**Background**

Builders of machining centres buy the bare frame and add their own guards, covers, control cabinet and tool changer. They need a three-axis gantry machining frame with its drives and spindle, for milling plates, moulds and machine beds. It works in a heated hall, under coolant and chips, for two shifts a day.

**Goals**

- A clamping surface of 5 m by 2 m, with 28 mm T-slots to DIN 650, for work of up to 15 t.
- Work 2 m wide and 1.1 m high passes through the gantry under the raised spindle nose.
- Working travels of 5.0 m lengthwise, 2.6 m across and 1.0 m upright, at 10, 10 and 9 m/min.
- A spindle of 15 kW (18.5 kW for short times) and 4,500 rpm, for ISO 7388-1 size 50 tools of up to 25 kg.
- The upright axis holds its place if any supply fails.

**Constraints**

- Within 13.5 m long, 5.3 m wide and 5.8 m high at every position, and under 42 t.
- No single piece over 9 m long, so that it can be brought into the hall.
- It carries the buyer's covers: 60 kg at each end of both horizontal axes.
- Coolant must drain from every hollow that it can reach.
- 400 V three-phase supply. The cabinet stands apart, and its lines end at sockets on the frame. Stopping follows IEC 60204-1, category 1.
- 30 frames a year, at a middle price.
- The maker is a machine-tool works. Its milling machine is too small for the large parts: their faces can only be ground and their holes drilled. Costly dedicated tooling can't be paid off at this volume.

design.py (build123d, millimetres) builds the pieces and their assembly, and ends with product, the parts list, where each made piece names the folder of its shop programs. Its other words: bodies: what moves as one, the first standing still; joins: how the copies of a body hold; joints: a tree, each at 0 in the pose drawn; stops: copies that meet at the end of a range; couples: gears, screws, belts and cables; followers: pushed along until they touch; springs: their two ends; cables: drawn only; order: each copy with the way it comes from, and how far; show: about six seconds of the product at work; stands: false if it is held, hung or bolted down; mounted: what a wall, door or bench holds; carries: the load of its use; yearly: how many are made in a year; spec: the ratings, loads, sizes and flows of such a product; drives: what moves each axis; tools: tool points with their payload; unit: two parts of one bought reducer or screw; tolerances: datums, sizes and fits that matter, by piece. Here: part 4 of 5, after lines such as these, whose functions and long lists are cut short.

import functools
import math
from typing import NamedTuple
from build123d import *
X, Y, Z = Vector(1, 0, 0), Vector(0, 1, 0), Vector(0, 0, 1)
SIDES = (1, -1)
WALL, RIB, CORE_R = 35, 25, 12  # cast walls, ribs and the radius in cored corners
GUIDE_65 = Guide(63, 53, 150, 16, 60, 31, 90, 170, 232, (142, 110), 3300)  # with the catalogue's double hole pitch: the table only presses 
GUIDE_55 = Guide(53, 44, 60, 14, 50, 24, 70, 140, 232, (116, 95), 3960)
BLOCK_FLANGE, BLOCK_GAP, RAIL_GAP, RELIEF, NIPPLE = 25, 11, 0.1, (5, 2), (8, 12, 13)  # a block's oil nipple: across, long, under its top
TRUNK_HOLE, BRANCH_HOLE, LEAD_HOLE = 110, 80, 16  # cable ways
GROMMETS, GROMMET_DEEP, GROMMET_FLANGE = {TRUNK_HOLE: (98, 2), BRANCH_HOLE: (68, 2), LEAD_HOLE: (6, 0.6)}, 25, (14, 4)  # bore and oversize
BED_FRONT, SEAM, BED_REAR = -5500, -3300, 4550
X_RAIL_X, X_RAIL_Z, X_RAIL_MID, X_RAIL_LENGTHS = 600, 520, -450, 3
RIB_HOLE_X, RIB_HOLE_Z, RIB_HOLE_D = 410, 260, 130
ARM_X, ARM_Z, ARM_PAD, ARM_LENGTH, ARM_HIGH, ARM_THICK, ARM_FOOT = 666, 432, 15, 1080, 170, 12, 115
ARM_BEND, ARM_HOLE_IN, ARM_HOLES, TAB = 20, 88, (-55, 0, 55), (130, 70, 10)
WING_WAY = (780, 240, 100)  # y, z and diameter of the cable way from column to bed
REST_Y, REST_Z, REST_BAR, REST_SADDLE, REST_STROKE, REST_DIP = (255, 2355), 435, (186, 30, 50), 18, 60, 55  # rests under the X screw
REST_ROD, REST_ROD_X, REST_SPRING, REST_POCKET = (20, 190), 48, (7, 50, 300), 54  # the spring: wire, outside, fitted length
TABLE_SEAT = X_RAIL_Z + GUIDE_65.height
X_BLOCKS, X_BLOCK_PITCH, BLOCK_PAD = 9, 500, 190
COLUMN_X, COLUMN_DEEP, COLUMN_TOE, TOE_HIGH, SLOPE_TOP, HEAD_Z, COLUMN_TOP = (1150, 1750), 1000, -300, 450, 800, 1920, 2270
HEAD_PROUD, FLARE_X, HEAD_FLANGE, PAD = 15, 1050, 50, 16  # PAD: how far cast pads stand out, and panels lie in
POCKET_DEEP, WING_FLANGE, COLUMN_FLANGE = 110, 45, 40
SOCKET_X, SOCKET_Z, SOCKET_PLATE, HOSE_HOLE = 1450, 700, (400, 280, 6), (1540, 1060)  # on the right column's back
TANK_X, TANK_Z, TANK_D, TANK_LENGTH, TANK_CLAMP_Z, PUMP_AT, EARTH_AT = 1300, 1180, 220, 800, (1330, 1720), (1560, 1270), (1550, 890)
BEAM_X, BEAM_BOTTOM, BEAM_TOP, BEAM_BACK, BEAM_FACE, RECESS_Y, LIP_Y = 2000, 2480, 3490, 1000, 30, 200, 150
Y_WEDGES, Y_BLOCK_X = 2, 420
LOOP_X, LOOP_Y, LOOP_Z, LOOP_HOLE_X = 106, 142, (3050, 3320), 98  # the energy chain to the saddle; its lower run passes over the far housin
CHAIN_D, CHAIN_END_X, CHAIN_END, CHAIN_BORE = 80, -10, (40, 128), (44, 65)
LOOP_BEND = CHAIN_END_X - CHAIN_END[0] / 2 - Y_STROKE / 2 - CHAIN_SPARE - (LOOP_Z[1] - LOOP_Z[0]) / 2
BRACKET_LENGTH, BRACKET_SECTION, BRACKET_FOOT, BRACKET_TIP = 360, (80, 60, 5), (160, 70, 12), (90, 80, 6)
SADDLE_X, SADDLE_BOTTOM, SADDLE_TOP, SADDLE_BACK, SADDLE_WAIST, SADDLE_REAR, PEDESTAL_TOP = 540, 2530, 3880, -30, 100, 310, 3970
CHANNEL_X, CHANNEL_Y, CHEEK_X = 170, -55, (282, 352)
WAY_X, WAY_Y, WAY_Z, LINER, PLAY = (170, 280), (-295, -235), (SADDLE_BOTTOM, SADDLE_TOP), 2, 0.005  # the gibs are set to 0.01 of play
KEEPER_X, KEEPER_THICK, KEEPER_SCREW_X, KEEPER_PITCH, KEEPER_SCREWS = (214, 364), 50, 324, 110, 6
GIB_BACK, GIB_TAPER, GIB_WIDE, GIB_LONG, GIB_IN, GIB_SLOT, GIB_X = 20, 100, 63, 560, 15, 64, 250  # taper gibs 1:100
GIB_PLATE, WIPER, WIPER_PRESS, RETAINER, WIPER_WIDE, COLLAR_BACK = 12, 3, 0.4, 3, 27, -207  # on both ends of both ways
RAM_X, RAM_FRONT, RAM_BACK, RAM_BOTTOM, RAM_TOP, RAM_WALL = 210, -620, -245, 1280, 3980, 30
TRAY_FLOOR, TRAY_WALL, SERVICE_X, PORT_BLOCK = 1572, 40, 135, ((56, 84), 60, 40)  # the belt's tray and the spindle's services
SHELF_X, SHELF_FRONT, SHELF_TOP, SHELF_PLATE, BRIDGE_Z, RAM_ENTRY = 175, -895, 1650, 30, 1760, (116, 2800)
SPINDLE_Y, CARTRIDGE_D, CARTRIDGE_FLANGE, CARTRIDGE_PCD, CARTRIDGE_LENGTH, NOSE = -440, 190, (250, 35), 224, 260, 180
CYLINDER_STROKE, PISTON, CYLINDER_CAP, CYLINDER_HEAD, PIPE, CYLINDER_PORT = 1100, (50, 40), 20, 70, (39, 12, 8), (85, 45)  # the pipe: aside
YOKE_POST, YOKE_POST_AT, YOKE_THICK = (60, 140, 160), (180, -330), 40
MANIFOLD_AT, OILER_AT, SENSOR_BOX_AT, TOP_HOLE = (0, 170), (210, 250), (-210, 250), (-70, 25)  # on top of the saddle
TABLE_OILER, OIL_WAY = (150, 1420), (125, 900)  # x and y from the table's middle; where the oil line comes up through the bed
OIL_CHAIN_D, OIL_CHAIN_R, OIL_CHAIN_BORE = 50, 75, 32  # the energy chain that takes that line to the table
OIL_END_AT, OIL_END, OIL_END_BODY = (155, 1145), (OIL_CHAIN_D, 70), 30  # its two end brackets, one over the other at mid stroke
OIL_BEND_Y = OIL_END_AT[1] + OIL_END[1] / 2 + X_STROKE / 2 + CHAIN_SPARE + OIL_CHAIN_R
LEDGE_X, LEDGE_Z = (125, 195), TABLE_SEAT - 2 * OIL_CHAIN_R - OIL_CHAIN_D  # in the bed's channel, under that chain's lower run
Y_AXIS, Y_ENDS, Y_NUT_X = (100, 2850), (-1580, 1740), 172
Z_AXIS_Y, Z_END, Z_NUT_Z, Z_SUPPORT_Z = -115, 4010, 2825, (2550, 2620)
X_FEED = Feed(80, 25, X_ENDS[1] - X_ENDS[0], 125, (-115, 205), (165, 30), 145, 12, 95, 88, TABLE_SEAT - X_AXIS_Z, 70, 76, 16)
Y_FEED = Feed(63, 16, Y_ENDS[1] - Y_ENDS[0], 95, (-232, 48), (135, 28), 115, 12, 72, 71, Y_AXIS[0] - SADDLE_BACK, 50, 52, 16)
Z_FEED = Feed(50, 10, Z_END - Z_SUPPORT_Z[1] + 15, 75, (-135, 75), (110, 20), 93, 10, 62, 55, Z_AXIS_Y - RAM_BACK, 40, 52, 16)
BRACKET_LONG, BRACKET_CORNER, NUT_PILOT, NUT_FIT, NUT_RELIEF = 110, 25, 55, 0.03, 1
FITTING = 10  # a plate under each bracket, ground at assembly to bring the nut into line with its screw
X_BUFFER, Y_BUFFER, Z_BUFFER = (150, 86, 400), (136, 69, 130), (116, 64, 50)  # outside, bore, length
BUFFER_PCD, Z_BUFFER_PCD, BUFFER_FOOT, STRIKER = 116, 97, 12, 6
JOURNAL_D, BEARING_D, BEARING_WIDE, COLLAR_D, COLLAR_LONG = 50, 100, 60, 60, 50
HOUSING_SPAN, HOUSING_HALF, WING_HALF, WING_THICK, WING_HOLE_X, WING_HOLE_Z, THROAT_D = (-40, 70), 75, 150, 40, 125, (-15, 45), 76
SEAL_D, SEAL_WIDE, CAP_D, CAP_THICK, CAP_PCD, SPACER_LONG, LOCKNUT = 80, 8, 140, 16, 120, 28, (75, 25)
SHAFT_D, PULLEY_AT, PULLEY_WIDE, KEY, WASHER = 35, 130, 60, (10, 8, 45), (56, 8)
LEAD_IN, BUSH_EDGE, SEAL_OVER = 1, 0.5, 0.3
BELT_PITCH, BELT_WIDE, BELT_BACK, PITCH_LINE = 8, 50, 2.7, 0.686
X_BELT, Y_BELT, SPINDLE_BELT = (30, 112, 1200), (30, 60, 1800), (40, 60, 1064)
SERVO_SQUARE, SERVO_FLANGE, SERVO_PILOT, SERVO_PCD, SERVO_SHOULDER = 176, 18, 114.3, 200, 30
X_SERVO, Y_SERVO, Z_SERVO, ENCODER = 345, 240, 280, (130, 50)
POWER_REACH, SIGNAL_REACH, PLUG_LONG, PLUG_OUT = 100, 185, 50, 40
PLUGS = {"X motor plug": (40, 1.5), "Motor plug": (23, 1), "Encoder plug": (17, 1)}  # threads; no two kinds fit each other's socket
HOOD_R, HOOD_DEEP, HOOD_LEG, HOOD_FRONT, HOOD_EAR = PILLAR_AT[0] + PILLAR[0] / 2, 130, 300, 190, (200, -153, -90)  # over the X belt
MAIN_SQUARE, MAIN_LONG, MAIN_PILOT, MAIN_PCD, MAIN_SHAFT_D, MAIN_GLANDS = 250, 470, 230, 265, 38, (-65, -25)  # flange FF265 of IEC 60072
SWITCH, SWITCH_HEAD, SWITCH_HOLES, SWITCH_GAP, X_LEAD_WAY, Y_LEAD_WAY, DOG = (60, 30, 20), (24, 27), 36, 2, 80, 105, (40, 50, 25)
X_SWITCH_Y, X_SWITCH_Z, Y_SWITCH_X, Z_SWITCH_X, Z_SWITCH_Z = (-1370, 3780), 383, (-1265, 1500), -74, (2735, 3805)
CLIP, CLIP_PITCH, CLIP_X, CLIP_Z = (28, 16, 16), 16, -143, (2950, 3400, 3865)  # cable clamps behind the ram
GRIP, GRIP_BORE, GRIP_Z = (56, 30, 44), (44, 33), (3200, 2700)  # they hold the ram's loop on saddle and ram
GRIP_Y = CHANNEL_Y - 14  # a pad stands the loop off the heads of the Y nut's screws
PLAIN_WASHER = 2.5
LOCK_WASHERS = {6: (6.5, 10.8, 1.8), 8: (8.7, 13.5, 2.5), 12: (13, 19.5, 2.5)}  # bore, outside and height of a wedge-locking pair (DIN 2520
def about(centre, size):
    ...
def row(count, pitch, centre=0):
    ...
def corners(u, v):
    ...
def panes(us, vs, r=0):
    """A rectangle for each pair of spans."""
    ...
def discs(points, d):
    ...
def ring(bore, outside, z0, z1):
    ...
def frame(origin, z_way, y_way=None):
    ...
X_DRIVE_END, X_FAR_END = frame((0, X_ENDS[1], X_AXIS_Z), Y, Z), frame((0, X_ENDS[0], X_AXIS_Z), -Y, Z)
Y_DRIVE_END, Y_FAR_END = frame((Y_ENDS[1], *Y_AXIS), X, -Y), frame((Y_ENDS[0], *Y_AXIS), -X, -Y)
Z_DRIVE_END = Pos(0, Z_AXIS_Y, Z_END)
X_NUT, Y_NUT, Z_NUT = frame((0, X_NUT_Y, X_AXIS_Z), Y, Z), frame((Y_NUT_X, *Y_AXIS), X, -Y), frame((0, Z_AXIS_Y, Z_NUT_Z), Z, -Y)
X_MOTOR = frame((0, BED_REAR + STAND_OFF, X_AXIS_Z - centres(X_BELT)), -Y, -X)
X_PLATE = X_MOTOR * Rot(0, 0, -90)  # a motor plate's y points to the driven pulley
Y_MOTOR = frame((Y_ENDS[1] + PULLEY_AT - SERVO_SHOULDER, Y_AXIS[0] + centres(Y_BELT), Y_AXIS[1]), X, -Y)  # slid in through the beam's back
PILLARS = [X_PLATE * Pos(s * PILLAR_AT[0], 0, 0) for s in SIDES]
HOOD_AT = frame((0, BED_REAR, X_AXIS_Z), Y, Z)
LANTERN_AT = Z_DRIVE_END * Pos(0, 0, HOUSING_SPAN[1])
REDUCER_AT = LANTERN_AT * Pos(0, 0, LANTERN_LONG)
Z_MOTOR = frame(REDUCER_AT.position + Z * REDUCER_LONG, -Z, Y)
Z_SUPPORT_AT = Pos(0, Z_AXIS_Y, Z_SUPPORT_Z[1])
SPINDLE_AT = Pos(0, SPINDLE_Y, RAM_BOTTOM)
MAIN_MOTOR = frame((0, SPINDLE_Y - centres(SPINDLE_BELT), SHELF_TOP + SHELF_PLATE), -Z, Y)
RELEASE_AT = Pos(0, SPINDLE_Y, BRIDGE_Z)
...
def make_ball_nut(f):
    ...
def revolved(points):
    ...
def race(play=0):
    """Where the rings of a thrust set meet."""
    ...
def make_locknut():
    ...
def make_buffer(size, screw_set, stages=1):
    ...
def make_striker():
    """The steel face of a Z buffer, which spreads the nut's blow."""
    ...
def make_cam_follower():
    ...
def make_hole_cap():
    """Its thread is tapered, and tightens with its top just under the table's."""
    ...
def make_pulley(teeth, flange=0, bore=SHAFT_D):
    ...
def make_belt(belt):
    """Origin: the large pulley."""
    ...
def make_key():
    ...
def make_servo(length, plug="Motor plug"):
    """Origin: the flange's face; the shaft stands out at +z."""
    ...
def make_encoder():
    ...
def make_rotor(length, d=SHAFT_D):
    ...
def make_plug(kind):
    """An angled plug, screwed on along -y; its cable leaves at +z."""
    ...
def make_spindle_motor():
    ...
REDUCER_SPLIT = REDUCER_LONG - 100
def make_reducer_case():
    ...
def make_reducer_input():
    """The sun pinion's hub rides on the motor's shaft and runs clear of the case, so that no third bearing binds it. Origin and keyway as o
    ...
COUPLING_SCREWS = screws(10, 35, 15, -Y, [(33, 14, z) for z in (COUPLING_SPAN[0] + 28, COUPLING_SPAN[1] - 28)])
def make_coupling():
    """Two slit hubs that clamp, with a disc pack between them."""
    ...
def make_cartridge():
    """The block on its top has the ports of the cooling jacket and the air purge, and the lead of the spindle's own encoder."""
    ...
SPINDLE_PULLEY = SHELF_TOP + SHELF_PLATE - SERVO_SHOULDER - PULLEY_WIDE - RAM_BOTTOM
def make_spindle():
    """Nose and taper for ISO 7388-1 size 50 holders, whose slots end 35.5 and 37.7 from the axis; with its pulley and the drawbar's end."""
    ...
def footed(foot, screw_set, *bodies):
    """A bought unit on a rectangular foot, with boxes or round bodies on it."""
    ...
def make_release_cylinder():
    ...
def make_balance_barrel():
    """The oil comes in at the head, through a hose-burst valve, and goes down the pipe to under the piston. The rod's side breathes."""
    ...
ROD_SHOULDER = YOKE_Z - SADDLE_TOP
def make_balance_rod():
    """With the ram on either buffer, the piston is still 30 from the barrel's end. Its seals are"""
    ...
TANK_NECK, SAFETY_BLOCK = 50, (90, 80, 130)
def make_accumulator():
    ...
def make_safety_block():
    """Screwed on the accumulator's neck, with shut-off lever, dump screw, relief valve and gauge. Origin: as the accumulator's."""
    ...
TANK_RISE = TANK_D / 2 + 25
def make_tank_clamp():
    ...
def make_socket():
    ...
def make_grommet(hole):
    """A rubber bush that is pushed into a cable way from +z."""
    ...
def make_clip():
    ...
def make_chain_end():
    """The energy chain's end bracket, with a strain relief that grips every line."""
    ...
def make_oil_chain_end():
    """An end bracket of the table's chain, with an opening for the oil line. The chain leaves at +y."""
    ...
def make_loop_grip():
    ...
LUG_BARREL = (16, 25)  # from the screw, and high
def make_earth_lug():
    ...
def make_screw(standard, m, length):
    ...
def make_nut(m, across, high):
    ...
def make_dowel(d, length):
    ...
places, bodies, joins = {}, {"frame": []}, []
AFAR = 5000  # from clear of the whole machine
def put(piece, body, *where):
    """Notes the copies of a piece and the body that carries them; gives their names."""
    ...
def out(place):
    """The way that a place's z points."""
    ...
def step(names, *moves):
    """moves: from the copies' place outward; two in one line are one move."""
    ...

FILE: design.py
def group(name, steps, *moves):
    return [{"group": name, "steps": steps}, step([f"@{name}"], *moves)]


screw_sizes = {}


def fasten(screw_set, body, *then, aside=None):
    """One step for each way that the screws of a set go in. then: the moves that bring them there; aside: gives that move from a screw's seat."""
    screw_sizes[screw_set.name] = screw_set[:3]
    ways = {}
    for place in screw_set.places:
        moves = (out(place) * (screw_set.length + 3), *then, *([aside(place.position)] if aside else []))
        ways.setdefault(tuple(map(tuple, moves)), []).append(place)
    steps = []
    for moves, where in ways.items():
        if screw_set.lock:
            steps += [step(put(f"Lock washer M{screw_set.m}", body, *[p * Pos(0, 0, -screw_set.lock) for p in where]), *map(Vector, moves))]
        steps += [step(put(screw_set.name, body, *where), *map(Vector, moves))]
    return steps


def outward(axis, value, middle=0):
    return axis * math.copysign(AFAR, value - middle)


def washed(screw_set, body, *then):
    """A washer under each head, and the screws."""
    washers = put("Washer M12", body, *[p * Pos(0, 0, -PLAIN_WASHER) for p in screw_set.places])
    return [step(washers, out(screw_set.places[0]) * 20, *then), *fasten(screw_set, body, *then)]


def pinned(dowels, body, into, wall=0, *then):
    """With a wall, the pins are driven through it, once their joint is aligned and screwed tight."""
    names = put(f"Dowel {dowels.d}x{dowels.length}", body, *[p * Pos(0, 0, -dowels.length / 2) for p in dowels.places])
    joins.extend([name, into, "press"] for name in names)
    return step(names, out(dowels.places[0]) * (wall + dowels.length / 2 + 3), *then)


def pressed(piece, body, place, into, move):
    names = put(piece, body, place)
    joins.append([names[0], into, "press"])
    return step(names, move)


def grommets(hole, body, into, *where):
    return [pressed(f"Grommet {hole}", body, place, into, out(place) * (GROMMET_DEEP + 5)) for place in where]


def buffered(piece, body, at, screw_set, move):
    striker = put("Z buffer striker", body, at) if piece == "Z buffer" else []
    return [step(put(piece, body, at) + striker, move), *fasten(screw_set.at(at), body)]


def screw_end(axis, end, body, housing, buffer, buffer_set):
    """Housing with seal and buffer, bearing set, spacer, cap with seal, and locknut, onto one end of a screw."""
    way, shaft, name = out(end), f"{axis} screw", put(housing, body, end)
    steps = group(f"{name[0]} with buffer", [step(name), pressed("Lip seal", body, end * Pos(0, 0, HOUSING_SPAN[0]), name[0], way * -20),
                                             *buffered(buffer, body, end * BUFFER_SEAT, buffer_set, way * -20)], way * 800)
    steps += [step(put("Bearing outer rings", body, end) + put("Bearing inner rings", shaft, end), way * 320),
              step(put("Bearing spacer", shaft, end * Pos(0, 0, BEARING_WIDE)), way * 260)]
    cap = put("Bearing cap", body, end)
    steps += group(f"{cap[0]} with seal", [step(cap), pressed("Lip seal", body, end * Pos(0, 0, CAP_TOP - SEAL_WIDE), cap[0], way * 20)], way * 260)
    return steps + fasten(CAP_SCREWS.at(end), body) + [step(put("Locknut", shaft, end * Pos(0, 0, LOCK_AT)), way * 230)]


def screw_with_nut(axis, feed, end, nut, carrier, dowels):
    """The bracket gets its pins on the bench, so that no press force goes through nut or guides."""
    bracket = put(f"{axis} nut bracket", carrier, nut)
    return [step(put(f"{axis} ball screw", f"{axis} screw", end) + put(f"{axis} ball nut", carrier, nut)),
            *group(f"{bracket[0]} with pins", [step(bracket), pinned(dowels.at(nut), carrier, bracket[0])], out(nut) * -feed.span), *fasten(nut_screws(feed).at(nut), carrier)]


def fitted(axis, f, nut, body):
    """The fitting plate goes over the bracket's pins, before the carrier does."""
    at = nut * frame((0, f.rise - FITTING, -BRACKET_LONG / 2), Y, Z)
    return step(put(f"{axis} fitting plate", body, at), out(at) * AFAR)


def keyed_pulley(piece, body, seat, d=SHAFT_D):
    """Key, pulley, washer and screw on a shaft's end; seat: the shoulder."""
    way, top = out(seat), seat * Pos(0, 0, PULLEY_WIDE)
    return [step(put("Key", body, seat * Pos(0, d / 2, 0)), out(seat * Rot(-90, 0, 0)) * 20), step(put(piece, body, seat), way * 80),
            step(put("Shaft washer", body, top), way * 20), *fasten(SHAFT_SCREW.at(top), body)]


def servo(axis, at, length, body):
    return step(put(f"{axis} servo", body, at) + put(f"{axis} encoder", body, at * Pos(0, 0, -length)) + put(f"{axis} servo shaft", f"{axis} motor", at))


def plug_places(at, length, turn=0):
    return [at * Pos(0, reach, z) * Rot(0, turn, 0) for reach, z in ((POWER_REACH, 40 - length), (SIGNAL_REACH, 3 - length - ENCODER[1] / 2))]


X_PLUGS, Y_PLUGS, Z_PLUGS = plug_places(X_MOTOR, X_SERVO), plug_places(Y_MOTOR, Y_SERVO, -90), plug_places(Z_MOTOR, Z_SERVO)


def plugged(plugs, body, power="Motor plug"):
    return step(put(power, body, plugs[0]) + put("Encoder plug", body, plugs[1]), out(plugs[0] * Rot(-90, 0, 0)) * 30)


def belted_servo(axis, at, length, plate_name, plate_at):
    """The motor on its plate, with its pulley."""
    return [servo(axis, at, length, "frame"), step(put(plate_name, "frame", plate_at), out(at) * 110), *fasten(SERVO_SCREWS.at(at), "frame"),
            *keyed_pulley("Motor pulley", f"{axis} motor", at * Pos(0, 0, SERVO_SHOULDER))]


def jacked(body, *where):
    return [step(put("Jack plate", body, *where), out(where[0]) * 50), *fasten(JACK_SCREWS.at(*where), body), *fasten(JACK_BOLT.at(*where), body)]


def belt_place(large, small):
    """large: the shoulder under the large pulley; small: the motor."""
    way, gap = out(large), small.position - large.position
    return frame(large.position + way * (PULLEY_WIDE - BELT_WIDE) / 2, way, (way * gap.dot(way) - gap).normalized())


def mounted(piece, body, where, screw_set):
    way = out(where[0]) * AFAR
    return [step(put(piece, body, *where), way), *fasten(screw_set.at(*where), body, way)]


# The belts are endless: with its motor slid in, each is hooked on the motor's pulley and pushed onto the driven one (the spindle's with the release cylinder
# The pins of the bed's seam, the portal, the X and Y housings and the Z support go in after levelling, squaring and aligning, and their holes are reamed
#   through both pieces then. The nut brackets are aligned on test mandrels in a trial fit, where their plates are ground and their pin holes reamed likewise.
# The bed's seam is set with sealant. Foundation bolts and levelling screws belong to the site

# The bed and the X axis
order = [step(put("Main bed", "frame", Pos())), step(put("Front bed", "frame", Pos()), Y * -AFAR),
         *fasten(SEAM_BOLTS, "frame", Y * -40, aside=lambda p: Z * AFAR if abs(p.X) < X_RAIL_X else outward(X, p.X)), *fasten(LUG_BOLTS, "frame"),
         pinned(SEAM_DOWELS, "frame", "Main bed-1", WALL, Y * -40, Z * AFAR),
         *[step(put("X rail", "frame", *X_RAILS[k::X_RAIL_LENGTHS]), Z * AFAR) for k in range(X_RAIL_LENGTHS)], step(put("Rail wedge", "frame", *X_WEDGES), Z * AFAR),
         *fasten(WEDGE_SCREW.at(*X_WEDGES), "frame", Z * AFAR), *fasten(X_RAIL_SCREWS, "frame", Z * AFAR), step(put("X block", "table", *X_BLOCK_PLACES), Y * -7500),
         *mounted("Limit switch", "frame", X_SWITCHES, SWITCH_SCREWS), *grommets(LEAD_HOLE, "frame", "Main bed-1", *BED_LEAD_WAYS),
         *mounted("Oil chain end", "frame", OIL_ENDS[:1], OIL_END_SCREWS)]
REST_BODIES = ("front rest", "rear rest")
for at, body in zip(RESTS, REST_BODIES):
    rest = put("Screw rest", body, at)
    rods = [pressed("Rest rod", body, at * frame((s * REST_ROD_X, REST_BAR[1] / 2, 0), Y), rest[0], Z * -40) for s in SIDES]
    rollers = [step(put("Cam follower", body, place), out(place) * 30) for s in SIDES for place in [at * frame((s * REST_BAR[0] / 2, 0, 0), s * X)]]
    order += [step(put("Rest spring", "frame", Pos(0, at.position.Y, SPRING_SEAT)), Z * AFAR), *group(f"{body} with rollers", [step(rest), *rods, *rollers], Z * AFAR)]
skis = [*[step(put("Cam ski", "table", at), X * s * 50) for s, at in zip(SIDES, SKIS)], *fasten(SKI_SCREWS.at(X_NUT), "table")]
order += group("X screw", screw_with_nut("X", X_FEED, X_DRIVE_END, X_NUT, "table", X_DOWELS) + skis
               + [s for end in (X_DRIVE_END, X_FAR_END) for s in screw_end("X", end, "frame", "Bearing housing", "X buffer", BUFFER_SCREWS)], Z * AFAR)
order += [*fasten(HOUSING_SCREWS.at(X_DRIVE_END, X_FAR_END), "frame", Z * AFAR), pinned(HOUSING_DOWELS.at(X_DRIVE_END, X_FAR_END), "frame", "Main bed-1", WING_THICK, Z * AFAR),
          *mounted("Hood back", "frame", [HOOD_AT], HOOD_BACK_SCREWS), *keyed_pulley("X screw pulley", "X screw", X_DRIVE_END * Pos(0, 0, PULLEY_AT)),
          pinned(PILLAR_DOWELS.at(*PILLARS), "frame", "Main bed-1"), step(put("Pillar", "frame", *PILLARS), Y * AFAR),
          *group("X drive", [*belted_servo("X", X_MOTOR, X_SERVO, "Motor plate", X_PLATE), plugged(X_PLUGS, "frame", "X motor plug")], Y * AFAR),
          *washed(PILLAR_SCREWS.at(X_PLATE), "frame"), *jacked("frame", *[at * X_JACK for at in PILLARS]),
          {"put": put("X belt", "frame", belt_place(X_DRIVE_END * Pos(0, 0, PULLEY_AT), X_MOTOR)), "in_place": "wound"}]
order += group("hood", [step(put("Hood band", "frame", HOOD_AT)), step(put("Hood front", "frame", HOOD_AT * Pos(0, 0, GUARD_SHEET + HOOD_DEEP)), Y * 20)], Z * AFAR)
order += [s for side in SIDES for s in fasten(HOOD_SCREWS[side].at(HOOD_AT), "frame")]
joins += [["Hood front-1", "Hood band-1", "weld"]]  # corner weld
table = [step(put("Table", "table", TABLE_AT)), *mounted("Oil distributor", "table", [TABLE_AT * TABLE_OILER_AT], OILER_SCREWS),
         *mounted("Oil chain end", "table", OIL_ENDS[1:], OIL_END_SCREWS)]
for at in END_PLATES:
    table += mounted("Table end plate", "table", [TABLE_AT * at], END_PLATE_SCREWS)
order += [fitted("X", X_FEED, X_NUT, "table"), *group("table", table, Z * AFAR), *fasten(PUSH_SCREWS.at(TABLE_AT), "table"), *fasten(X_BLOCK_SCREWS, "table", Z * AFAR),
          *fasten(X_HOLD.at(X_NUT), "table", Z * AFAR), step(put("Hole cap", "table", *[TABLE_AT * p * Pos(0, 0, -0.5) for p in PLUG_PLACES]), Z * AFAR)]
for at in ARMS:
    arm = put("Cover arm", "frame", at)
    tip = (at * Pos(-ARM_THICK / 2, ARM_LENGTH - TAB[1] / 2 + 10, 0)).position
    tab = put("Arm tab", "frame", Pos(tip + Z * ARM_HIGH / 2))
    joins += [[tab[0], arm[0], "weld"]]  # fillet welds
    order += group(f"{arm[0]} with tab", [step(arm), step(tab, Z * 20)], out(at * Rot(-90, 0, 0)) * 50) + fasten(ARM_SCREWS.at(at), "frame")

# The portal and the Y axis
for s, column in zip(SIDES, ("Right column", "Left column")):
    order += [step(put(column, "frame", Pos()), X * s * AFAR), *fasten(COLUMN_BOLTS[s], "frame", aside=lambda p: outward(Y, p.Y))]
order += [step(put("Beam", "frame", Pos()), Z * AFAR)]
for s in SIDES:
    order += fasten(BEAM_BOLTS[s], "frame", aside=lambda p: outward(X, p.X) if abs(p.X) > COLUMN_X[1] - POCKET_DEEP else outward(Y, p.Y, COLUMN_DEEP / 2))
for s in SIDES:
    order += [pinned(COLUMN_DOWELS[s]._replace(places=[p]), "frame", "Main bed-1", COLUMN_FLANGE, outward(Y, p.position.Y)) for p in COLUMN_DOWELS[s].places]
    order += [pinned(BEAM_DOWELS[s], "frame", "Beam-1", HEAD_FLANGE, X * s * AFAR)]
for line, wedges, blocks in zip(Y_LINES, (Y_WEDGE_PLACES[:Y_WEDGES], Y_WEDGE_PLACES[Y_WEDGES:]), (TOP_BLOCKS, LOW_BLOCKS)):
    way = out(line * Rot(-90, 0, 0)) * AFAR
    order += [step(put("Y rail", "frame", line), way), step(put("Rail wedge", "frame", *wedges), way), *fasten(WEDGE_SCREW.at(*wedges), "frame", way),
              *fasten(rail_screws(GUIDE_55).at(line), "frame", way), step(put("Y block", "saddle", *blocks), X * 2700)]
order += [*mounted("Limit switch", "frame", Y_SWITCHES, SWITCH_SCREWS), *grommets(LEAD_HOLE, "frame", "Beam-1", *BEAM_LEAD_WAYS),
          *grommets(TRUNK_HOLE, "frame", "Beam-1", frame((LOOP_HOLE_X, RECESS_Y, LOOP_Z[0]), -Y)), *mounted("Chain end", "frame", CHAIN_ENDS[:1], CHAIN_END_SCREWS),
          step(put("Chain trough", "frame", TROUGH_AT), Y * -AFAR), *fasten(TROUGH_SCREWS.at(TROUGH_AT), "frame", Y * -AFAR)]
order += group("Y screw", screw_with_nut("Y", Y_FEED, Y_DRIVE_END, Y_NUT, "saddle", Y_DOWELS)
               + [s for end in (Y_DRIVE_END, Y_FAR_END) for s in screw_end("Y", end, "frame", "Bearing housing", "Y buffer", BUFFER_SCREWS)]
               + keyed_pulley("Y screw pulley", "Y screw", Y_DRIVE_END * Pos(0, 0, PULLEY_AT)), Y * -AFAR)
order += [*fasten(HOUSING_SCREWS.at(Y_DRIVE_END, Y_FAR_END), "frame", Y * -AFAR), pinned(HOUSING_DOWELS.at(Y_DRIVE_END, Y_FAR_END), "frame", "Beam-1", WING_THICK, Y * -AFAR)]
order += group("Y drive", [*belted_servo("Y", Y_MOTOR, Y_SERVO, "Y motor plate", Y_MOTOR), plugged(Y_PLUGS, "frame"), step(put("Motor bridge", "frame", Y_MOTOR), X * 50),
                           *washed(Y_PLATE_SCREWS.at(Y_MOTOR), "frame"), *jacked("frame", Y_MOTOR * Y_JACK)], Y * AFAR) + fasten(BRIDGE_SCREWS.at(Y_MOTOR), "frame", Y * AFAR)
order += [{"put": put("Y belt", "frame", belt_place(Y_DRIVE_END * Pos(0, 0, PULLEY_AT), Y_MOTOR)), "in_place": "wound"},
          step(put("Belt guard", "frame", GUARD_AT), Y * -AFAR), *fasten(GUARD_SCREWS.at(GUARD_AT), "frame", Y * -AFAR)]

# The saddle and the Z axis
liners = put("Way liner", "saddle", *[frame((s * sum(WAY_X) / 2, WAY_SEAT, WAY_MID), -Y, Z) for s in SIDES])
ON_GIB = Pos(0, GIB_MID, -LINER)
liners_aside = put("Gib liner", "saddle", *[at * ON_GIB for at in DATUM_FACES])
saddle = [step(put("Saddle", "saddle", Pos())), step(liners, Y * -100), step(liners_aside, X * 20, Y * -100), *mounted("Chain end", "saddle", CHAIN_ENDS[1:], CHAIN_END_SCREWS),
          *mounted("Loop grip", "saddle", GRIPS[:1], GRIP_SCREWS), *mounted("Limit switch", "saddle", Z_SWITCHES, SWITCH_SCREWS),
          *mounted("Oil distributor", "saddle", [SADDLE_OILER], OILER_SCREWS), *mounted("Balance manifold", "saddle", [MANIFOLD], MANIFOLD_SCREWS),
          *mounted("Sensor box", "saddle", [SENSOR_BOX], OILER_SCREWS), *mounted("Cable clamp", "saddle", CLIPS, CLIP_SCREW),
          *grommets(TRUNK_HOLE, "saddle", "Saddle-1", frame((LOOP_HOLE_X, SADDLE_WAIST, LOOP_Z[1]), Y), frame((LOOP_HOLE_X, CHANNEL_Y, LOOP_Z[1]), -Y)),
          *grommets(BRANCH_HOLE, "saddle", "Saddle-1", Pos(*TOP_HOLE, SADDLE_TOP))]
# Way liner, Gib liner: the PTFE's back comes sodium-etched, which is its primer; it is glued with two-part slideway epoxy to roughened, degreased iron
joins += [[liner, "Saddle-1", "glue"] for liner in liners + liners_aside]
support_bearing = Z_SUPPORT_AT * Pos(0, 0, SUPPORT_FLOAT - SUPPORT_SEAT)
z_screw = screw_with_nut("Z", Z_FEED, Z_DRIVE_END, Z_NUT, "ram", Z_DOWELS)
z_screw += mounted("Switch dog", "ram", [Z_NUT * DOG_AT], DOG_SCREWS) + screw_end("Z", Z_DRIVE_END, "saddle", "Z housing", "Z buffer", Z_BUFFER_SCREWS)
z_screw += [step(put("Coupling", "Z screw", Z_DRIVE_END), Z * 100), *fasten(COUPLING_SCREWS.at(Z_DRIVE_END), "Z screw"),
            step(put("Lantern", "saddle", LANTERN_AT), Z * 350), *fasten(LANTERN_SCREWS.at(Z_DRIVE_END), "saddle", aside=lambda p: outward(Y, p.Y, Z_AXIS_Y))]
z_screw += group("Z support", [step(put("Z support", "saddle", Z_SUPPORT_AT)),
                               step(put("Support outer ring", "saddle", support_bearing) + put("Support inner ring", "Z screw", support_bearing), Z * 50),
                               *buffered("Z buffer", "saddle", Z_SUPPORT_AT, Z_BUFFER_SCREWS, Z * 50)], Z * -150)
joins += [["Support inner ring-1", "Z ball screw-1", "press"], ["Coupling-1", "Z ball screw-1", "clamp"], ["Coupling-1", "Reducer output-1", "clamp"]]
saddle += [pinned(Z_HOUSING_DOWELS.at(Z_DRIVE_END), "saddle", "Saddle-1"), *group("Z screw", z_screw, Z * 30, Y * -AFAR),
           *fasten(Z_HOUSING_SCREWS.at(Z_DRIVE_END), "saddle"), *fasten(Z_SUPPORT_SCREWS.at(Z_SUPPORT_AT), "saddle", Y * -AFAR),
           pinned(Z_SUPPORT_DOWELS.at(Z_SUPPORT_AT), "saddle", "Saddle-1", Z_SUPPORT_DEEP, Y * -AFAR)]
order += [fitted("Y", Y_FEED, Y_NUT, "saddle"), *group("saddle", saddle, Y * -AFAR), *fasten(TOP_BLOCK_SCREWS, "saddle", Z * AFAR),
          *fasten(LOW_BLOCK_SCREWS, "saddle", Y * -AFAR), *fasten(Y_HOLD.at(Y_NUT), "saddle", Y * -AFAR),
          step(put("Reducer", "saddle", REDUCER_AT) + put("Reducer output", "Z screw", REDUCER_AT) + put("Reducer input", "Z motor", Z_MOTOR), Z * 150),
          *fasten(REDUCER_SCREWS.at(REDUCER_AT), "saddle")]
order += group("Z drive", [servo("Z", Z_MOTOR, Z_SERVO, "saddle"), step(put("Key", "Z motor", Z_MOTOR * Pos(0, SHAFT_D / 2, SERVO_SHOULDER)), Y * 20), plugged(Z_PLUGS, "saddle")], Z * 120)
order += [*fasten(SERVO_SCREWS.at(Z_MOTOR), "saddle"),
          step(put("Balance cylinder", "saddle", *CYLINDERS) + put("Balance rod", "ram", *CYLINDERS), Z * AFAR), *fasten(CYLINDER_SCREWS.at(*CYLINDERS), "saddle")]

# The ram and the spindle
ram = [step(put("Ram", "ram", Pos())), step(put("Spindle cartridge", "ram", SPINDLE_AT) + put("Spindle", "spindle", SPINDLE_AT), Z * -500),
       *fasten(CARTRIDGE_SCREWS.at(SPINDLE_AT), "ram"), step(put("Release cylinder", "ram", RELEASE_AT), Z * 50, Y * -AFAR),
       *fasten(RELEASE_SCREWS.at(RELEASE_AT), "ram", Z * 200, Y * -400), *grommets(BRANCH_HOLE, "ram", "Ram-1", frame((RAM_ENTRY[0], RAM_BACK, RAM_ENTRY[1]), Y))]
ram += group("spindle drive", [step(put("Spindle motor", "ram", MAIN_MOTOR) + put("Spindle motor shaft", "spindle motor", MAIN_MOTOR)),
                               step(put("Spindle motor plate", "ram", MAIN_MOTOR), Z * -110), *fasten(MAIN_SCREWS.at(MAIN_MOTOR), "ram"),
                               *keyed_pulley("Spindle motor pulley", "spindle motor", MAIN_MOTOR * Pos(0, 0, SERVO_SHOULDER), MAIN_SHAFT_D)], Z * 120, Y * -400)
ram += [*washed(SHELF_SCREWS.at(MAIN_MOTOR), "ram"), {"put": put("Spindle belt", "ram", belt_place(SPINDLE_AT * Pos(0, 0, SPINDLE_PULLEY), MAIN_MOTOR)), "in_place": "wound"},
        *mounted("Tray cover", "ram", [TRAY_COVER_AT], TRAY_SCREWS), *jacked("ram", *[MAIN_MOTOR * at for at in SHELF_JACKS]), *mounted("Loop grip", "ram", GRIPS[1:], GRIP_SCREWS)]
order += [fitted("Z", Z_FEED, Z_NUT, "ram"), *group("ram", ram, Y * -AFAR)]
for (s, e), at in zip(WAY_CORNERS, KEEPERS):
    order += [step(put("Keeper" if s == e else "Mirrored keeper", "saddle", at), Y * -AFAR), *fasten(KEEPER_SCREW.at(at), "saddle", Y * -AFAR)]

for at in FRONT_GIBS + SIDE_GIBS:
    gib, liner = put("Gib", "saddle", at), put("Gib liner", "saddle", at * ON_GIB)
    joins += [[liner[0], gib[0], "glue"]]  # slideway epoxy on the etched back, as on the saddle
    order += group(f"{gib[0]} with liner", [step(gib), step(liner, out(at) * -20)], out(at * Rot(-90, 0, 0)) * (GIB_LONG + 2 * GIB_IN))


def on_way(piece, s, e, rise, thick):
    """A plate of the stack on a way's end."""
    low, high = sorted(WAY_END[e] + e * z for z in (rise, rise + thick))
    return step(put(piece, "saddle", Pos(0, 0, low) if s > 0 else Pos(0, 0, high) * Rot(0, 180, 0)), *[Z * e * 20] * (rise > 0))


for k, (s, e) in enumerate(WAY_CORNERS, 1):
    gibs = 2 if s > 0 else 1
    stack = [on_way("Gib plate", s, e, 0, GIB_PLATE), on_way("Way wiper", s, e, GIB_PLATE, WIPER), on_way("Wiper retainer", s, e, GIB_PLATE + WIPER - WIPER_PRESS, RETAINER),
             *fasten(on_way_end(s, e, 5, 16, WIPER_GRIP, GIB_PLATE + WIPER_GRIP, WIPER_AT), "saddle")]
    order += [*group(f"Gib plate-{k} with wiper", stack, X * s * 400), *fasten(on_way_end(s, e, 8, 30, GIB_PLATE, GIB_PLATE, ON_KEEPER + ON_SADDLE), "saddle"),
              *fasten(on_way_end(s, e, 10, 35, 0, 35 - GIB_IN, PUSH_AT[:gibs], "ISO4026"), "saddle"),
              *fasten(on_way_end(s, e, *GIB_PULL[1:4], GIB_PLATE, PULL_AT[:gibs]), "saddle")]
order += fasten(Z_HOLD.at(Z_NUT), "ram", Y * -AFAR)
order += [step(put("Yoke post", "ram", *[Pos(s * YOKE_POST_AT[0], YOKE_POST_AT[1], RAM_TOP) for s in SIDES]), Z * 50), step(put("Yoke", "ram", Pos(0, 0, YOKE_Z)), Z * 100),
          *fasten(YOKE_SCREWS, "ram"), step(put("Nut M20", "ram", *[at * Pos(0, 0, ROD_SHOULDER + YOKE_THICK) for at in CYLINDERS]), Z * 50)]

# Cover brackets and services
for at in BRACKETS:
    way, start = out(at), at * Pos(0, 0, BRACKET_FOOT[2])
    foot, bar = put("Bracket foot", "frame", at), put("Bracket bar", "frame", frame(start.position + Z * BRACKET_SECTION[1] / 2, way, -Z))
    tip = put("Bracket tip", "frame", start * Pos(0, 0, BRACKET_LENGTH))
    joins += [[bar[0], foot[0], "weld"], [tip[0], bar[0], "weld"]]  # fillet welds
    order += group(f"{bar[0]} welded", [step(foot), step(bar, way * 20), step(tip, way * 20)], way * 50) + fasten(BRACKET_SCREWS.at(at), "frame")
order += [*mounted("Socket plate", "frame", [SOCKET_PLATE_AT], SOCKET_PLATE_SCREWS), *mounted("Oil pump", "frame", [PUMP], PUMP_SCREWS),
          *mounted("Earth lug", "frame", [EARTH], EARTH_SCREW), *grommets(TRUNK_HOLE, "frame", "Right column-1", frame((HOSE_HOLE[0], COLUMN_DEEP, HOSE_HOLE[1]), Y))]
for piece, at in zip(("Power socket", "Signal socket", "Hose socket"), SOCKETS):
    order += mounted(piece, "frame", [at], SOCKET_SCREWS)
clamps = put("Accumulator clamp", "frame", *TANK_CLAMPS)
joins += [[clamp, "Accumulator-1", "clamp"] for clamp in clamps]
TANK_AT = Vector(TANK_X, COLUMN_DEEP + TANK_RISE, TANK_Z)
order += [step(clamps, Y * 50), *fasten(CLAMP_SCREWS.at(*TANK_CLAMPS), "frame"), step(put("Accumulator", "frame", Pos(TANK_AT)), Z * TANK_LENGTH),
          step(put("Safety block", "frame", Pos(TANK_AT)), Z * -40)]

# ---------------------------------------------------------------- cables and hoses
cables = []
POWER, SIGNAL, HOSE, OIL = "black rubber", "#2f4f35 plastic", "black rubber", "#b8b090 plastic"
LANE_PITCH = 24


def cable(d, finish, **stretches):
    """Lays a cable through corners, given body by body, and rounds each to four diameters (the thickest to a little over three); a moving loop is a half circle."""
    points = [(body, Vector(p)) for body, corners_ in stretches.items() for p in corners_]
    ways = [(b - a).normalized() for (_, a), (_, b) in zip(points, points[1:])]
    way_points = [[*points[0], ways[0]]]
    for last, (body, p), following, before, after in zip(points, points[1:], points[2:], ways, ways[1:]):
        loop = [0.48 * (q - p).length for other, q in (last, following) if other != body]
        back = loop[0] if loop else min(max(4 * d, 20), 64) * math.tan(math.radians(before.get_angle(after)) / 2)
        way_points += [[body, p - before * back, before], [body, p + after * back, after]] if back > 0.5 else [[body, p, after]]
    cables.append({"d": d, "finish": finish, "through": way_points + [[*points[-1], ways[-1]]]})


def lane(k):
    """The cables into the bed lie side by side whichever way they run."""
    return Vector(k % 3 - 1, k // 3 - 1, (k % 3 + k // 3) % 3 - 1) * LANE_PITCH


def beside(k, *points):
    return [Vector(p) + lane(k) for p in points]


def outlet(plug):
    """The last two points of a cable that ends in a motor's plug."""
    return [(plug * Pos(0, PLUG_LONG, z)).position for z in (PLUG_OUT + 130, PLUG_OUT)]


RISER = Vector(1500, sum(RISER_Y) / 2, 0)
AT_POWER, AT_SIGNAL, AT_HOSES = ((at * Pos(0, 0, -25)).position for at in SOCKETS)
STRAND, RAM_LOOP_LOW = 10.5, SADDLE_BOTTOM + 50
RAM_LOOP_Y = (GRIP_Y - (GRIP[2] + STRAND) / 2, RAM_BACK + (GRIP[2] + STRAND) / 2)
# The trunk's middle: up the right column, along the beam and through the chain; then through the saddle, round the loop behind the ram, and down inside it
TRUNK = [RISER + Z * 1250, RISER + Z * LOOP_Z[0], (LOOP_X, RISER.Y, LOOP_Z[0]), (LOOP_X, LOOP_Y, LOOP_Z[0]), *[(LOOP_BEND, LOOP_Y, z) for z in LOOP_Z], (LOOP_X, LOOP_Y, LOOP_Z[1]),
         (LOOP_X, RAM_LOOP_Y[0], LOOP_Z[1]), *[(LOOP_X, y, RAM_LOOP_LOW) for y in RAM_LOOP_Y], *[(LOOP_X, y, RAM_ENTRY[1] + STRAND / 2) for y in (RAM_LOOP_Y[1], -400)], (LOOP_X, -400, 2660)]
poles = {}


def from_socket(at, y=RISER.Y):
    """From a socket's next free pole."""
    k = poles[at.X] = poles.get(at.X, -1) + 1
    pole = at + Vector((k % 3 - 1) * 15, 0, (k // 3 - 1.5) * 30)
    return [pole, (pole.X, y + (k // 3 - 1.5) * 15, pole.Z)]


def strand(u, v):
    """One line of the trunk, u across and v radially off its middle; the lines keep their order round every corner."""
    middle, offset = [Vector(p) for p in TRUNK], Vector(v, u, 0)
    ways, line = [(b - a).normalized() for a, b in zip(middle, middle[1:])], [middle[0] + offset]
    for corner, before, after in zip(middle[1:], ways, ways[1:]):
        ahead = offset.dot(after)
        line.append(corner + offset - before * ahead)
        offset -= (before + after) * ahead
    return line + [middle[-1] + offset]


def to_top(u, v, d, finish, start, aside, end):
    """From the chain up through the saddle. aside: the cable's place in the top hole."""
    line, x, y = strand(u, v), TOP_HOLE[0] + aside[0], TOP_HOLE[1] + aside[1]
    cable(d, finish, frame=start + line[:5], saddle=line[5:7] + [(line[6].X, y, line[6].Z), (x, y, 3650), (x, y, 4040), *end])


def to_ram(column, layer, d, finish, start, end):
    """Four columns and three layers; the last layer is the loop's outermost."""
    line = strand((column - 0.5) * STRAND, (layer - 0.5) * STRAND)
    cable(d, finish, frame=start + line[:5], saddle=line[5:9], ram=[*line[9:-1], line[-1] - X * 50, *end])


def to_gland(at, x, z):
    return [Vector(at.X + x, -400, at.Z + z), at + Vector(x, 0, z)]


def to_cartridge(k):
    y, low = SPINDLE_Y + row(4, 14)[k], RAM_BOTTOM + CARTRIDGE_LENGTH + PORT_BLOCK[2] / 2
    return [(SERVICE_X, y, 2100), (SERVICE_X, y, low), (PORT_BLOCK[0][1], y, low)]


def to_bed(k, start):
    """Down the right column and through the wing."""
    return start + beside(k, (1400, WING_WAY[0], 520), (1400, *WING_WAY[:2]))


def through_hose_hole(x, z):
    """Inward; x and z from the hole's middle."""
    return [(HOSE_HOLE[0] + x, y, HOSE_HOLE[1] + z) for y in (COLUMN_DEEP + 70, RISER.Y)]


def to_nipple(g, block, ahead=35):
    return [(block * Pos(0, g.height - NIPPLE[2], g.block_length / 2 + NIPPLE[1] + z)).position for z in (ahead, 0)]


def from_oiler(x, y):
    """Forward from an outlet of the saddle's oil distributor."""
    return [(OILER_AT[0] + x, at, SADDLE_TOP + 14) for at in (OILER_AT[1] - 12, y)]


# The cabinet stands by itself and is left out; its cables and hoses end at the three sockets on the right column. It holds the main switch,
#   a breaker for each drive and the fuses of the 24 V lines.
# 400 V 3-phase, from the cabinet's drives through the power socket: X servo 22 A (45 A peak) on 4 x 4 mm2 and an M40 plug (70 A); Y servo 12 A (25 A peak) on 4 x 2.5;
#   Z servo 12 A (25 A peak) on 4 x 2.5, with a pair for its brake, both on M23 plugs (28 A); spindle motor 40 A (55 A peak) on four screened single cores of 10 mm2,
#   which bear the tight loop behind the ram; its fan, 0.3 A, on a cable of its own.
# Earth: each motor has its own core; the frame has a 16 mm2 lead to a lug on bare iron, and its castings meet on bare faces.
# 24 V 10 A, from the cabinet's supply: Z brake 1.3 A, oil pump 1.7 A, six limit switches, the pressure switch and two clamp switches, 0.1 A in all.
# 5 V, from each drive through the signal socket: the encoders of the four motors and the spindle's own, which orients it, one shielded cable each.
#   The switches go to the controller's inputs.
# The stop buttons and the limit switches work the cabinet's two-channel safety relay, as a category 1 stop (IEC 60204-1): the drives brake at their peak torque into
#   the braking resistor, the loaded table in 13 mm and the spindle in 1 s; after 1.5 s the relay takes the torque off, with the Z brake set. If the supply or
#   a drive fails, contactors drop out and short each servo through resistors.
# Oil: the accumulator holds 29 to 38 bar under the two balance pistons (11 to 15 kN). Its safety block shuts it off, dumps it and relieves it at 50 bar into the
#   drain line; it is filled through the hose socket. From that socket also come 60 bar to release the tool, the cartridge's cooling oil with its return, and purge air.
#   The pump feeds the three ball nuts, the 22 roller blocks and every face of the ram's ways, each through a metering tee.
GLANDS = [(MAIN_MOTOR * Pos(x, MAIN_SQUARE / 2 + 12, 100 - MAIN_LONG)).position for x in MAIN_GLANDS]
RELEASE_TOP, PUMP_FOOT = RELEASE_AT.position + Z * 200, Vector(PUMP_AT[0], COLUMN_DEEP + 70, PUMP_AT[1] - 105)
for k, (x, z) in enumerate(corners(4.5, 4.5)):
    to_ram(k, 2, 8.5, POWER, from_socket(AT_POWER), to_gland(GLANDS[0], x, z))
to_ram(0, 0, 6, POWER, from_socket(AT_POWER), to_gland(GLANDS[1], 5, 0))
to_ram(0, 1, 8, SIGNAL, from_socket(AT_SIGNAL), to_gland(GLANDS[1], -5, 0))
to_ram(1, 1, 10, HOSE, from_socket(AT_HOSES), [RELEASE_TOP + Z * 300, RELEASE_TOP])
to_ram(1, 0, 6, SIGNAL, from_socket(AT_SIGNAL), [RELEASE_TOP + Vector(30, 30, 300), RELEASE_TOP + Vector(30, 30, -30)])
for k, (column, layer, d, finish, at) in enumerate(((2, 0, 6, SIGNAL, AT_SIGNAL), (3, 0, 6, HOSE, AT_HOSES), (2, 1, 8, HOSE, AT_HOSES), (3, 1, 8, HOSE, AT_HOSES))):
    to_ram(column, layer, d, finish, from_socket(at), to_cartridge(k))
TOP_LAYER = -1.5 * STRAND
to_top(-2 * STRAND, 10, 14, POWER, from_socket(AT_POWER), (-20, 0), outlet(Z_PLUGS[0]))
to_top(0, TOP_LAYER, 8, SIGNAL, from_socket(AT_SIGNAL), (8, 14), outlet(Z_PLUGS[1]))
to_top(STRAND, TOP_LAYER, 8, SIGNAL, from_socket(AT_SIGNAL), (-8, 24), [SENSOR_BOX.position + Z * 160, SENSOR_BOX.position + Z * 28])
chain = [[(x, LOOP_Y, z) for x in (CHAIN_END_X - CHAIN_END[0] / 2, LOOP_BEND)] for z in LOOP_Z]
cable(CHAIN_D, "black plastic", frame=chain[0], saddle=chain[1][::-1])


# The balance
def from_block(x, z, y):
    """From the safety block's side into the column; x and z from the hose hole's middle."""
    inside = through_hose_hole(x, z)[1]
    return [(TANK_X + SAFETY_BLOCK[0] / 2, TANK_AT.Y + y, inside[2]), (inside[0], TANK_AT.Y + y, inside[2]), inside]


inlet = MANIFOLD.position + Vector(-40, 25, 50)
to_top(-2 * STRAND, -11, 20, HOSE, from_block(-18, -18, 15), (0, -20), [inlet + Z * 110, inlet])
for d, x, z in ((10, -30, 8), (12, -12, 28)):  # filling and drain
    cable(d, HOSE, frame=from_socket(AT_HOSES) + from_block(x, z, -10)[::-1])
for s, at in zip(SIDES, CYLINDERS):
    port = at.position + Vector(0, *CYLINDER_PORT)
    cable(17, HOSE, saddle=[MANIFOLD.position + Vector(s * 60, 0, 30), (port.X, MANIFOLD_AT[1], port.Z), port])
cable(5, SIGNAL, saddle=[MANIFOLD.position + Z * 110, MANIFOLD.position + Z * 135, SENSOR_BOX.position + Vector(22, 0, 135), SENSOR_BOX.position + Vector(22, 0, 28)])

# Oil to the ways, the nuts and the blocks
X_PORT, Y_PORT, Z_PORT = ((nut * Pos(s * f.flange[0] / 2, 0, f.flange[1] / 2)).position for nut, f, s in ((X_NUT, X_FEED, -1), (Y_NUT, Y_FEED, 1), (Z_NUT, Z_FEED, 1)))
to_top(2 * STRAND, TOP_LAYER, 6, OIL, [PUMP_FOOT, *through_hose_hole(20, 20)], (20, 2), [SADDLE_OILER.position + Z * 160, SADDLE_OILER.position + Z * 28])
for s, mouth, cheeks, keepers in zip(SIDES, OIL_INLETS, (SIDE_GIBS, DATUM_FACES), (FRONT_GIBS[:2], FRONT_GIBS[2:])):
    high, main = SADDLE_TOP + 45, Vector(s * (KEEPER_X[1] + 16), sum(WAY_Y) / 2, 0)
    upper, lower = ((g * Pos(0, GIB_MID, CHEEK_THICK)).position for g in cheeks)
    cable(4, OIL, saddle=[*from_oiler(s * 24, 120), (mouth.X, 85, high), (mouth.X, -198, high), (main.X, -198, high), main + Z * high, main + Z * lower.Z, lower])
    cable(4, OIL, saddle=[main + Z * upper.Z, upper])
    cable(4, OIL, saddle=[(mouth.X, -170, high), (mouth.X, mouth.Y, high - 5), mouth])
    for g in keepers:
        ahead, port = ((g * Pos(0, GIB_MID, KEEPER_THICK + z)).position for z in (28, 0))
        cable(4, OIL, saddle=[main + Z * (port.Z + 25), (main.X, ahead.Y, port.Z), ahead, port])
x, y, back = TOP_HOLE[0] - 24, TOP_HOLE[1] + 14, SADDLE_WAIST + 8
cable(4, OIL, saddle=[*from_oiler(8, 75), (x, y + 40, SADDLE_TOP + 75), (x, y, SADDLE_TOP + 45), (x, y, 3450), (x, back, 3450), (Y_PORT.X, back, 3450), (Y_PORT.X, back, 3170),
                      (Y_PORT.X, 40, 3070), (Y_PORT.X, 40, Y_PORT.Z + 45), Y_PORT + Z * 45, Y_PORT])
left, right = sorted((to_nipple(GUIDE_55, at) for at in LOW_BLOCKS), key=lambda line: line[0].X)
x, y = right[0].X, SADDLE_BACK + 15
cable(4, OIL, saddle=[(Y_PORT.X, 40, 3020), (x, y, 2990), (x, y, 2745), right[0] + Z * 60, *right])
cable(4, OIL, saddle=[(x, y, 2765), (-x, y, 2765), left[0] + Z * 60, *left])
left, right = sorted((to_nipple(GUIDE_55, at)[1] for at in TOP_BLOCKS), key=lambda tip: tip.X)
x, y = OILER_AT[0], SADDLE_REAR + 25
cable(4, OIL, saddle=[(x, OILER_AT[1] + 12, SADDLE_TOP + 14), (x, y, SADDLE_TOP + 14), (x, y, right.Z), (x, right.Y, right.Z), right])
cable(4, OIL, saddle=[right - X * 40, left])
x, y = CLIP_X - CLIP_PITCH / 2, CHANNEL_Y - SWITCH[2] / 2
front = RAM_BACK + 20  # the Z nut's line leaves the saddle at the middle clamp, which leaves it slack for the whole stroke
cable(4, OIL, saddle=[*from_oiler(-8, 100), (x, 100, SADDLE_TOP + 42), (x, y, SADDLE_TOP + 42), (x, y, CLIP_Z[1] - 30), (x, y - 30, CLIP_Z[1] - 110), (x, y - 30, RAM_LOOP_LOW)],
      ram=[(x, front, RAM_LOOP_LOW), (x, front, Z_PORT.Z), (x, Z_PORT.Y, Z_PORT.Z), Z_PORT])
port, low = (TABLE_AT * TABLE_OILER_AT).position + Vector(0, 12, -14), WING_WAY[1] + lane(6).Z
lower, upper = LEDGE_Z + OIL_CHAIN_D / 2, TABLE_SEAT - OIL_CHAIN_D / 2
in_bed = [(300, WING_WAY[0] + lane(6).Y, low), (*OIL_WAY, low), (*OIL_WAY, lower), (port.X, OIL_WAY[1] + 150, lower), (port.X, OIL_BEND_Y, lower)]
cable(6, OIL, frame=to_bed(6, [PUMP_FOOT + X * 15, *through_hose_hole(35, -5)]) + in_bed,
      table=[(port.X, OIL_BEND_Y, upper), (port.X, port.Y + 85, upper), port + Y * 25, port])
chain = [[(OIL_END_AT[0], y, z) for y in (OIL_END_AT[1] + OIL_END[1] / 2, OIL_BEND_Y)] for z in (lower, upper)]
cable(OIL_CHAIN_D, "black plastic", frame=chain[0], table=chain[1][::-1])
port -= X * 30
cable(4, OIL, table=[port, (port.X, X_PORT.Y, port.Z), (port.X, X_PORT.Y, X_PORT.Z), X_PORT])
for s, blocks in zip(SIDES, (X_BLOCK_PLACES[:X_BLOCKS], X_BLOCK_PLACES[X_BLOCKS:])):
    x, start = s * (DATUM_X - 45), port + Vector(30 + 20 * s, -24, 0)
    first, *between, last = ([Vector(x, ahead.Y, ahead.Z), ahead, tip] for ahead, tip in (to_nipple(GUIDE_65, at) for at in blocks))
    for line in (first[::-1] + last, *between, [start, start - Y * 50, (x, start.Y - 50, first[0].Z)]):
        cable(4, OIL, table=line)

# The Y and X motors, the switches, the pump and the earth
for d, finish, at, plug, side in ((14, POWER, AT_POWER, Y_PLUGS[0], Vector(55, 0)), (8, SIGNAL, AT_SIGNAL, Y_PLUGS[1], Vector(45, -60))):
    cable(d, finish, frame=from_socket(at) + [RISER + side + Z * 1250, RISER + side + Z * 2450, *outlet(plug)])
for k, d, finish, at, plug in ((4, 16, POWER, AT_POWER, X_PLUGS[0]), (8, 8, SIGNAL, AT_SIGNAL, X_PLUGS[1])):
    cable(d, finish, frame=to_bed(k, from_socket(at, WING_WAY[0])) + beside(k, (-RIB_HOLE_X, *WING_WAY[:2]), (-RIB_HOLE_X, BED_REAR + 120, WING_WAY[1])) + outlet(plug))
for x, at in zip((CLIP_X + CLIP_PITCH / 2, CLIP_X + 28), Z_SWITCHES):
    lead, high = at.position + Vector(0, -SWITCH[2] / 2, SWITCH[0] / 2), SADDLE_TOP + 58
    cable(5, SIGNAL, saddle=[lead, lead + Z * 20, (x, lead.Y, lead.Z + 60), (x, lead.Y, high), (x, 200, high), (x - 100, SENSOR_BOX_AT[1], high), (x - 100, SENSOR_BOX_AT[1], SADDLE_TOP + 28)])
for x, side in zip(Y_SWITCH_X, (Vector(-45, 60), Vector(-45, -60))):
    lead, high = Vector(x, RECESS_Y - SWITCH[2] / 2, Y_AXIS[1] + SWITCH[0] / 2), Y_AXIS[1] + Y_LEAD_WAY
    cable(5, SIGNAL, frame=from_socket(AT_SIGNAL) + [RISER + side + Z * 1250, RISER + side + Z * high, (x, RISER.Y + side.Y, high), (x, RECESS_Y - 30, high), lead + Z * 25, lead])
for k, y in zip((0, 2), X_SWITCH_Y):
    lead, low = Vector(SWITCH[0] / 2, y, X_SWITCH_Z + SWITCH[2] / 2), WING_WAY[1] + lane(k).Z
    cable(5, SIGNAL, frame=to_bed(k, from_socket(AT_SIGNAL, WING_WAY[0])) + beside(k, (RIB_HOLE_X, *WING_WAY[:2]))
          + [(RIB_HOLE_X + lane(k).X, y, low), (X_LEAD_WAY, y, low), (X_LEAD_WAY, y, lead.Z), lead])
cable(7, POWER, frame=from_socket(AT_POWER) + through_hose_hole(6, 36)[::-1] + [PUMP_FOOT - X * 40])
lug = (EARTH * Pos(0, *LUG_BARREL)).position
cable(8, "#8fb020 plastic", frame=from_socket(AT_POWER) + through_hose_hole(lug.X - HOSE_HOLE[0], -32)[::-1] + [(lug.X, COLUMN_DEEP + 70, lug.Z), lug])

if __name__ == "__main__":
    shapes = {name: make_screw(*size) for name, size in screw_sizes.items()} | {
        "Main bed": make_main_bed(), "Front bed": make_front_bed(), "Table": make_table(), "Right column": make_right_column(), "Left column": make_left_column(),
        "Beam": make_beam(), "Saddle": make_saddle(), "Ram": make_ram(), "Table end plate": make_table_end_plate(), "Cover arm": make_cover_arm(), "Arm tab": make_arm_tab(),

        "Rail wedge": make_rail_wedge(), "Bracket foot": make_bracket_foot(), "Bracket bar": make_bracket_bar(), "Bracket tip": make_bracket_tip(),
        "Belt guard": make_belt_guard(), "Socket plate": make_socket_plate(), "Keeper": make_keeper(), "Gib": make_gib(), "Way liner": make_way_liner(),
        "Mirrored keeper": make_mirrored_keeper(), "Gib liner": make_gib_liner(), "Gib plate": make_gib_plate(), "Way wiper": make_way_wiper(), "Wiper retainer": make_wiper_retainer(),
        "Screw rest": make_screw_rest(), "Rest rod": make_rest_rod(), "Rest spring": make_rest_spring(), "Cam ski": make_cam_ski(), "Cam follower": make_cam_follower(),
        "Hood band": make_hood_band(), "Hood front": make_hood_front(), "Hood back": make_hood_back(), "Tray cover": make_tray_cover(), "Jack plate": make_jack_plate(),
        "Y motor plate": make_y_motor_plate(), "Motor bridge": make_motor_bridge(), "Chain trough": make_chain_trough(), "Chain end": make_chain_end(), "Loop grip": make_loop_grip(),
        "Oil chain end": make_oil_chain_end(),
        "X fitting plate": make_x_fitting_plate(), "Y fitting plate": make_y_fitting_plate(), "Z fitting plate": make_z_fitting_plate(), "Safety block": make_safety_block(),
        "Yoke": make_yoke(), "Yoke post": make_yoke_post(), "Spindle motor plate": make_spindle_motor_plate(),
        "Motor plate": make_motor_plate(), "Bearing housing": make_bearing_housing(), "Z housing": make_z_housing(), "Z support": make_z_support(),
        "X nut bracket": make_x_nut_bracket(), "Y nut bracket": make_y_nut_bracket(), "Z nut bracket": make_z_nut_bracket(), "Bearing cap": make_bearing_cap(),
        "Bearing spacer": make_bearing_spacer(), "Pillar": make_pillar(), "Shaft washer": make_shaft_washer(), "Lantern": make_lantern(), "Switch dog": make_switch_dog(),
        "X rail": make_rail(GUIDE_65), "X block": make_block(GUIDE_65), "Y rail": make_rail(GUIDE_55), "Y block": make_block(GUIDE_55),
        "X ball screw": make_ball_screw(X_FEED), "Y ball screw": make_ball_screw(Y_FEED), "Z ball screw": make_ball_screw(Z_FEED),
        "X ball nut": make_ball_nut(X_FEED), "Y ball nut": make_ball_nut(Y_FEED), "Z ball nut": make_ball_nut(Z_FEED),
        "Bearing outer rings": revolved([*race(0.06)[::-1], (BEARING_D, 0), (BEARING_D, BEARING_WIDE)]), "Bearing inner rings": revolved([(JOURNAL_D, 0), *race(), (JOURNAL_D, BEARING_WIDE)]),
        "Support outer ring": revolved(ring(33.7, SUPPORT_BEARING[1], 0, SUPPORT_BEARING[2])), "Support inner ring": revolved(ring(SUPPORT_BEARING[0], 33.6, 0, SUPPORT_BEARING[2])),
        "Lip seal": revolved(ring(COLLAR_D, SEAL_D + SEAL_OVER, 0, SEAL_WIDE)), "Locknut": make_locknut(), "Key": make_key(), "Coupling": make_coupling(),
        "X buffer": make_buffer(X_BUFFER, BUFFER_SCREWS, 2), "Y buffer": make_buffer(Y_BUFFER, BUFFER_SCREWS),
        "Z buffer": make_buffer((*Z_BUFFER[:2], Z_BUFFER[2] - STRIKER), Z_BUFFER_SCREWS), "Z buffer striker": make_striker(),
        "Motor pulley": make_pulley(X_BELT[0], 3), "X screw pulley": make_pulley(X_BELT[1]), "Y screw pulley": make_pulley(Y_BELT[1]),
        "Spindle motor pulley": make_pulley(SPINDLE_BELT[0], 3, MAIN_SHAFT_D), "X belt": make_belt(X_BELT), "Y belt": make_belt(Y_BELT), "Spindle belt": make_belt(SPINDLE_BELT),
        "X servo": make_servo(X_SERVO, "X motor plug"), "Y servo": make_servo(Y_SERVO), "Z servo": make_servo(Z_SERVO),
        "X encoder": make_encoder(), "Y encoder": make_encoder(), "Z encoder": make_encoder(), **{kind: make_plug(kind) for kind in PLUGS},
        "X servo shaft": make_rotor(X_SERVO), "Y servo shaft": make_rotor(Y_SERVO), "Z servo shaft": make_rotor(Z_SERVO),
        "Reducer": make_reducer_case(), "Reducer input": make_reducer_input(),
        "Reducer output": revolved([(0, -105), (40, -105), (40, -10), (69.94, -10), (69.94, REDUCER_SPLIT - 0.5), (0, REDUCER_SPLIT - 0.5)]),
        "Spindle motor": make_spindle_motor(), "Spindle motor shaft": make_rotor(300, MAIN_SHAFT_D), "Spindle cartridge": make_cartridge(), "Spindle": make_spindle(),
        "Release cylinder": make_release_cylinder(), "Balance cylinder": make_balance_barrel(), "Balance rod": make_balance_rod(),
        "Accumulator": make_accumulator(), "Accumulator clamp": make_tank_clamp(), "Balance manifold": footed((120, 80), MANIFOLD_SCREWS, (discs([(0, 0)], 34), (50, 110))),
        "Oil pump": footed((130, 270), PUMP_SCREWS, (panes([about(0, 120)], [about(0, 210)], 15), (8, 125))), "Oil distributor": footed((100, 24), OILER_SCREWS), "Sensor box": footed((100, 40), OILER_SCREWS),
        "Limit switch": footed(SWITCH, SWITCH_SCREWS, (discs([(0, 0)], SWITCH_HEAD[0]), (0, SWITCH_HEAD[1]))),
        "Power socket": make_socket(), "Signal socket": make_socket(), "Hose socket": make_socket(),
        "Cable clamp": make_clip(), "Earth lug": make_earth_lug(), **{f"Grommet {hole}": make_grommet(hole) for hole in GROMMETS},
        "Hole cap": make_hole_cap(), "Washer M12": revolved(ring(13, 24, 0, PLAIN_WASHER)), "Nut M20": make_nut(20, 30, 18),
        **{f"Lock washer M{m}": revolved(ring(bore, outside, 0, high)) for m, (bore, outside, high) in LOCK_WASHERS.items()},
        "Dowel 10x50": make_dowel(10, 50), "Dowel 16x60": make_dowel(16, 60)}

    def copies(piece):
        return [place * shapes[piece] for place in places[piece]]

    assembly = Compound(children=[
        *copies("Main bed"),  # Main bed
        *copies("Dowel 16x60"),  # Dowel 16x60
        *copies("Front bed"),  # Front bed
        *copies("Bolt M20x65"),  # Bolt M20x65
        *copies("Bolt M20x90"),  # Bolt M20x90
        *copies("X rail"),  # X rail
        *copies("Rail wedge"),  # Rail wedge
        *copies("Button screw M8x30"),  # Button screw M8x30
        *copies("Cap screw M16x60"),  # Cap screw M16x60
        *copies("X block"),  # X block
        *copies("Limit switch"),  # Limit switch
        *copies("Cap screw M5x30"),  # Cap screw M5x30
        *copies("Grommet 16"),  # Grommet 16
        *copies("Oil chain end"),  # Oil chain end
        *copies("Screw rest"),  # Screw rest
        *copies("Rest rod"),  # Rest rod
        *copies("Cam follower"),  # Cam follower
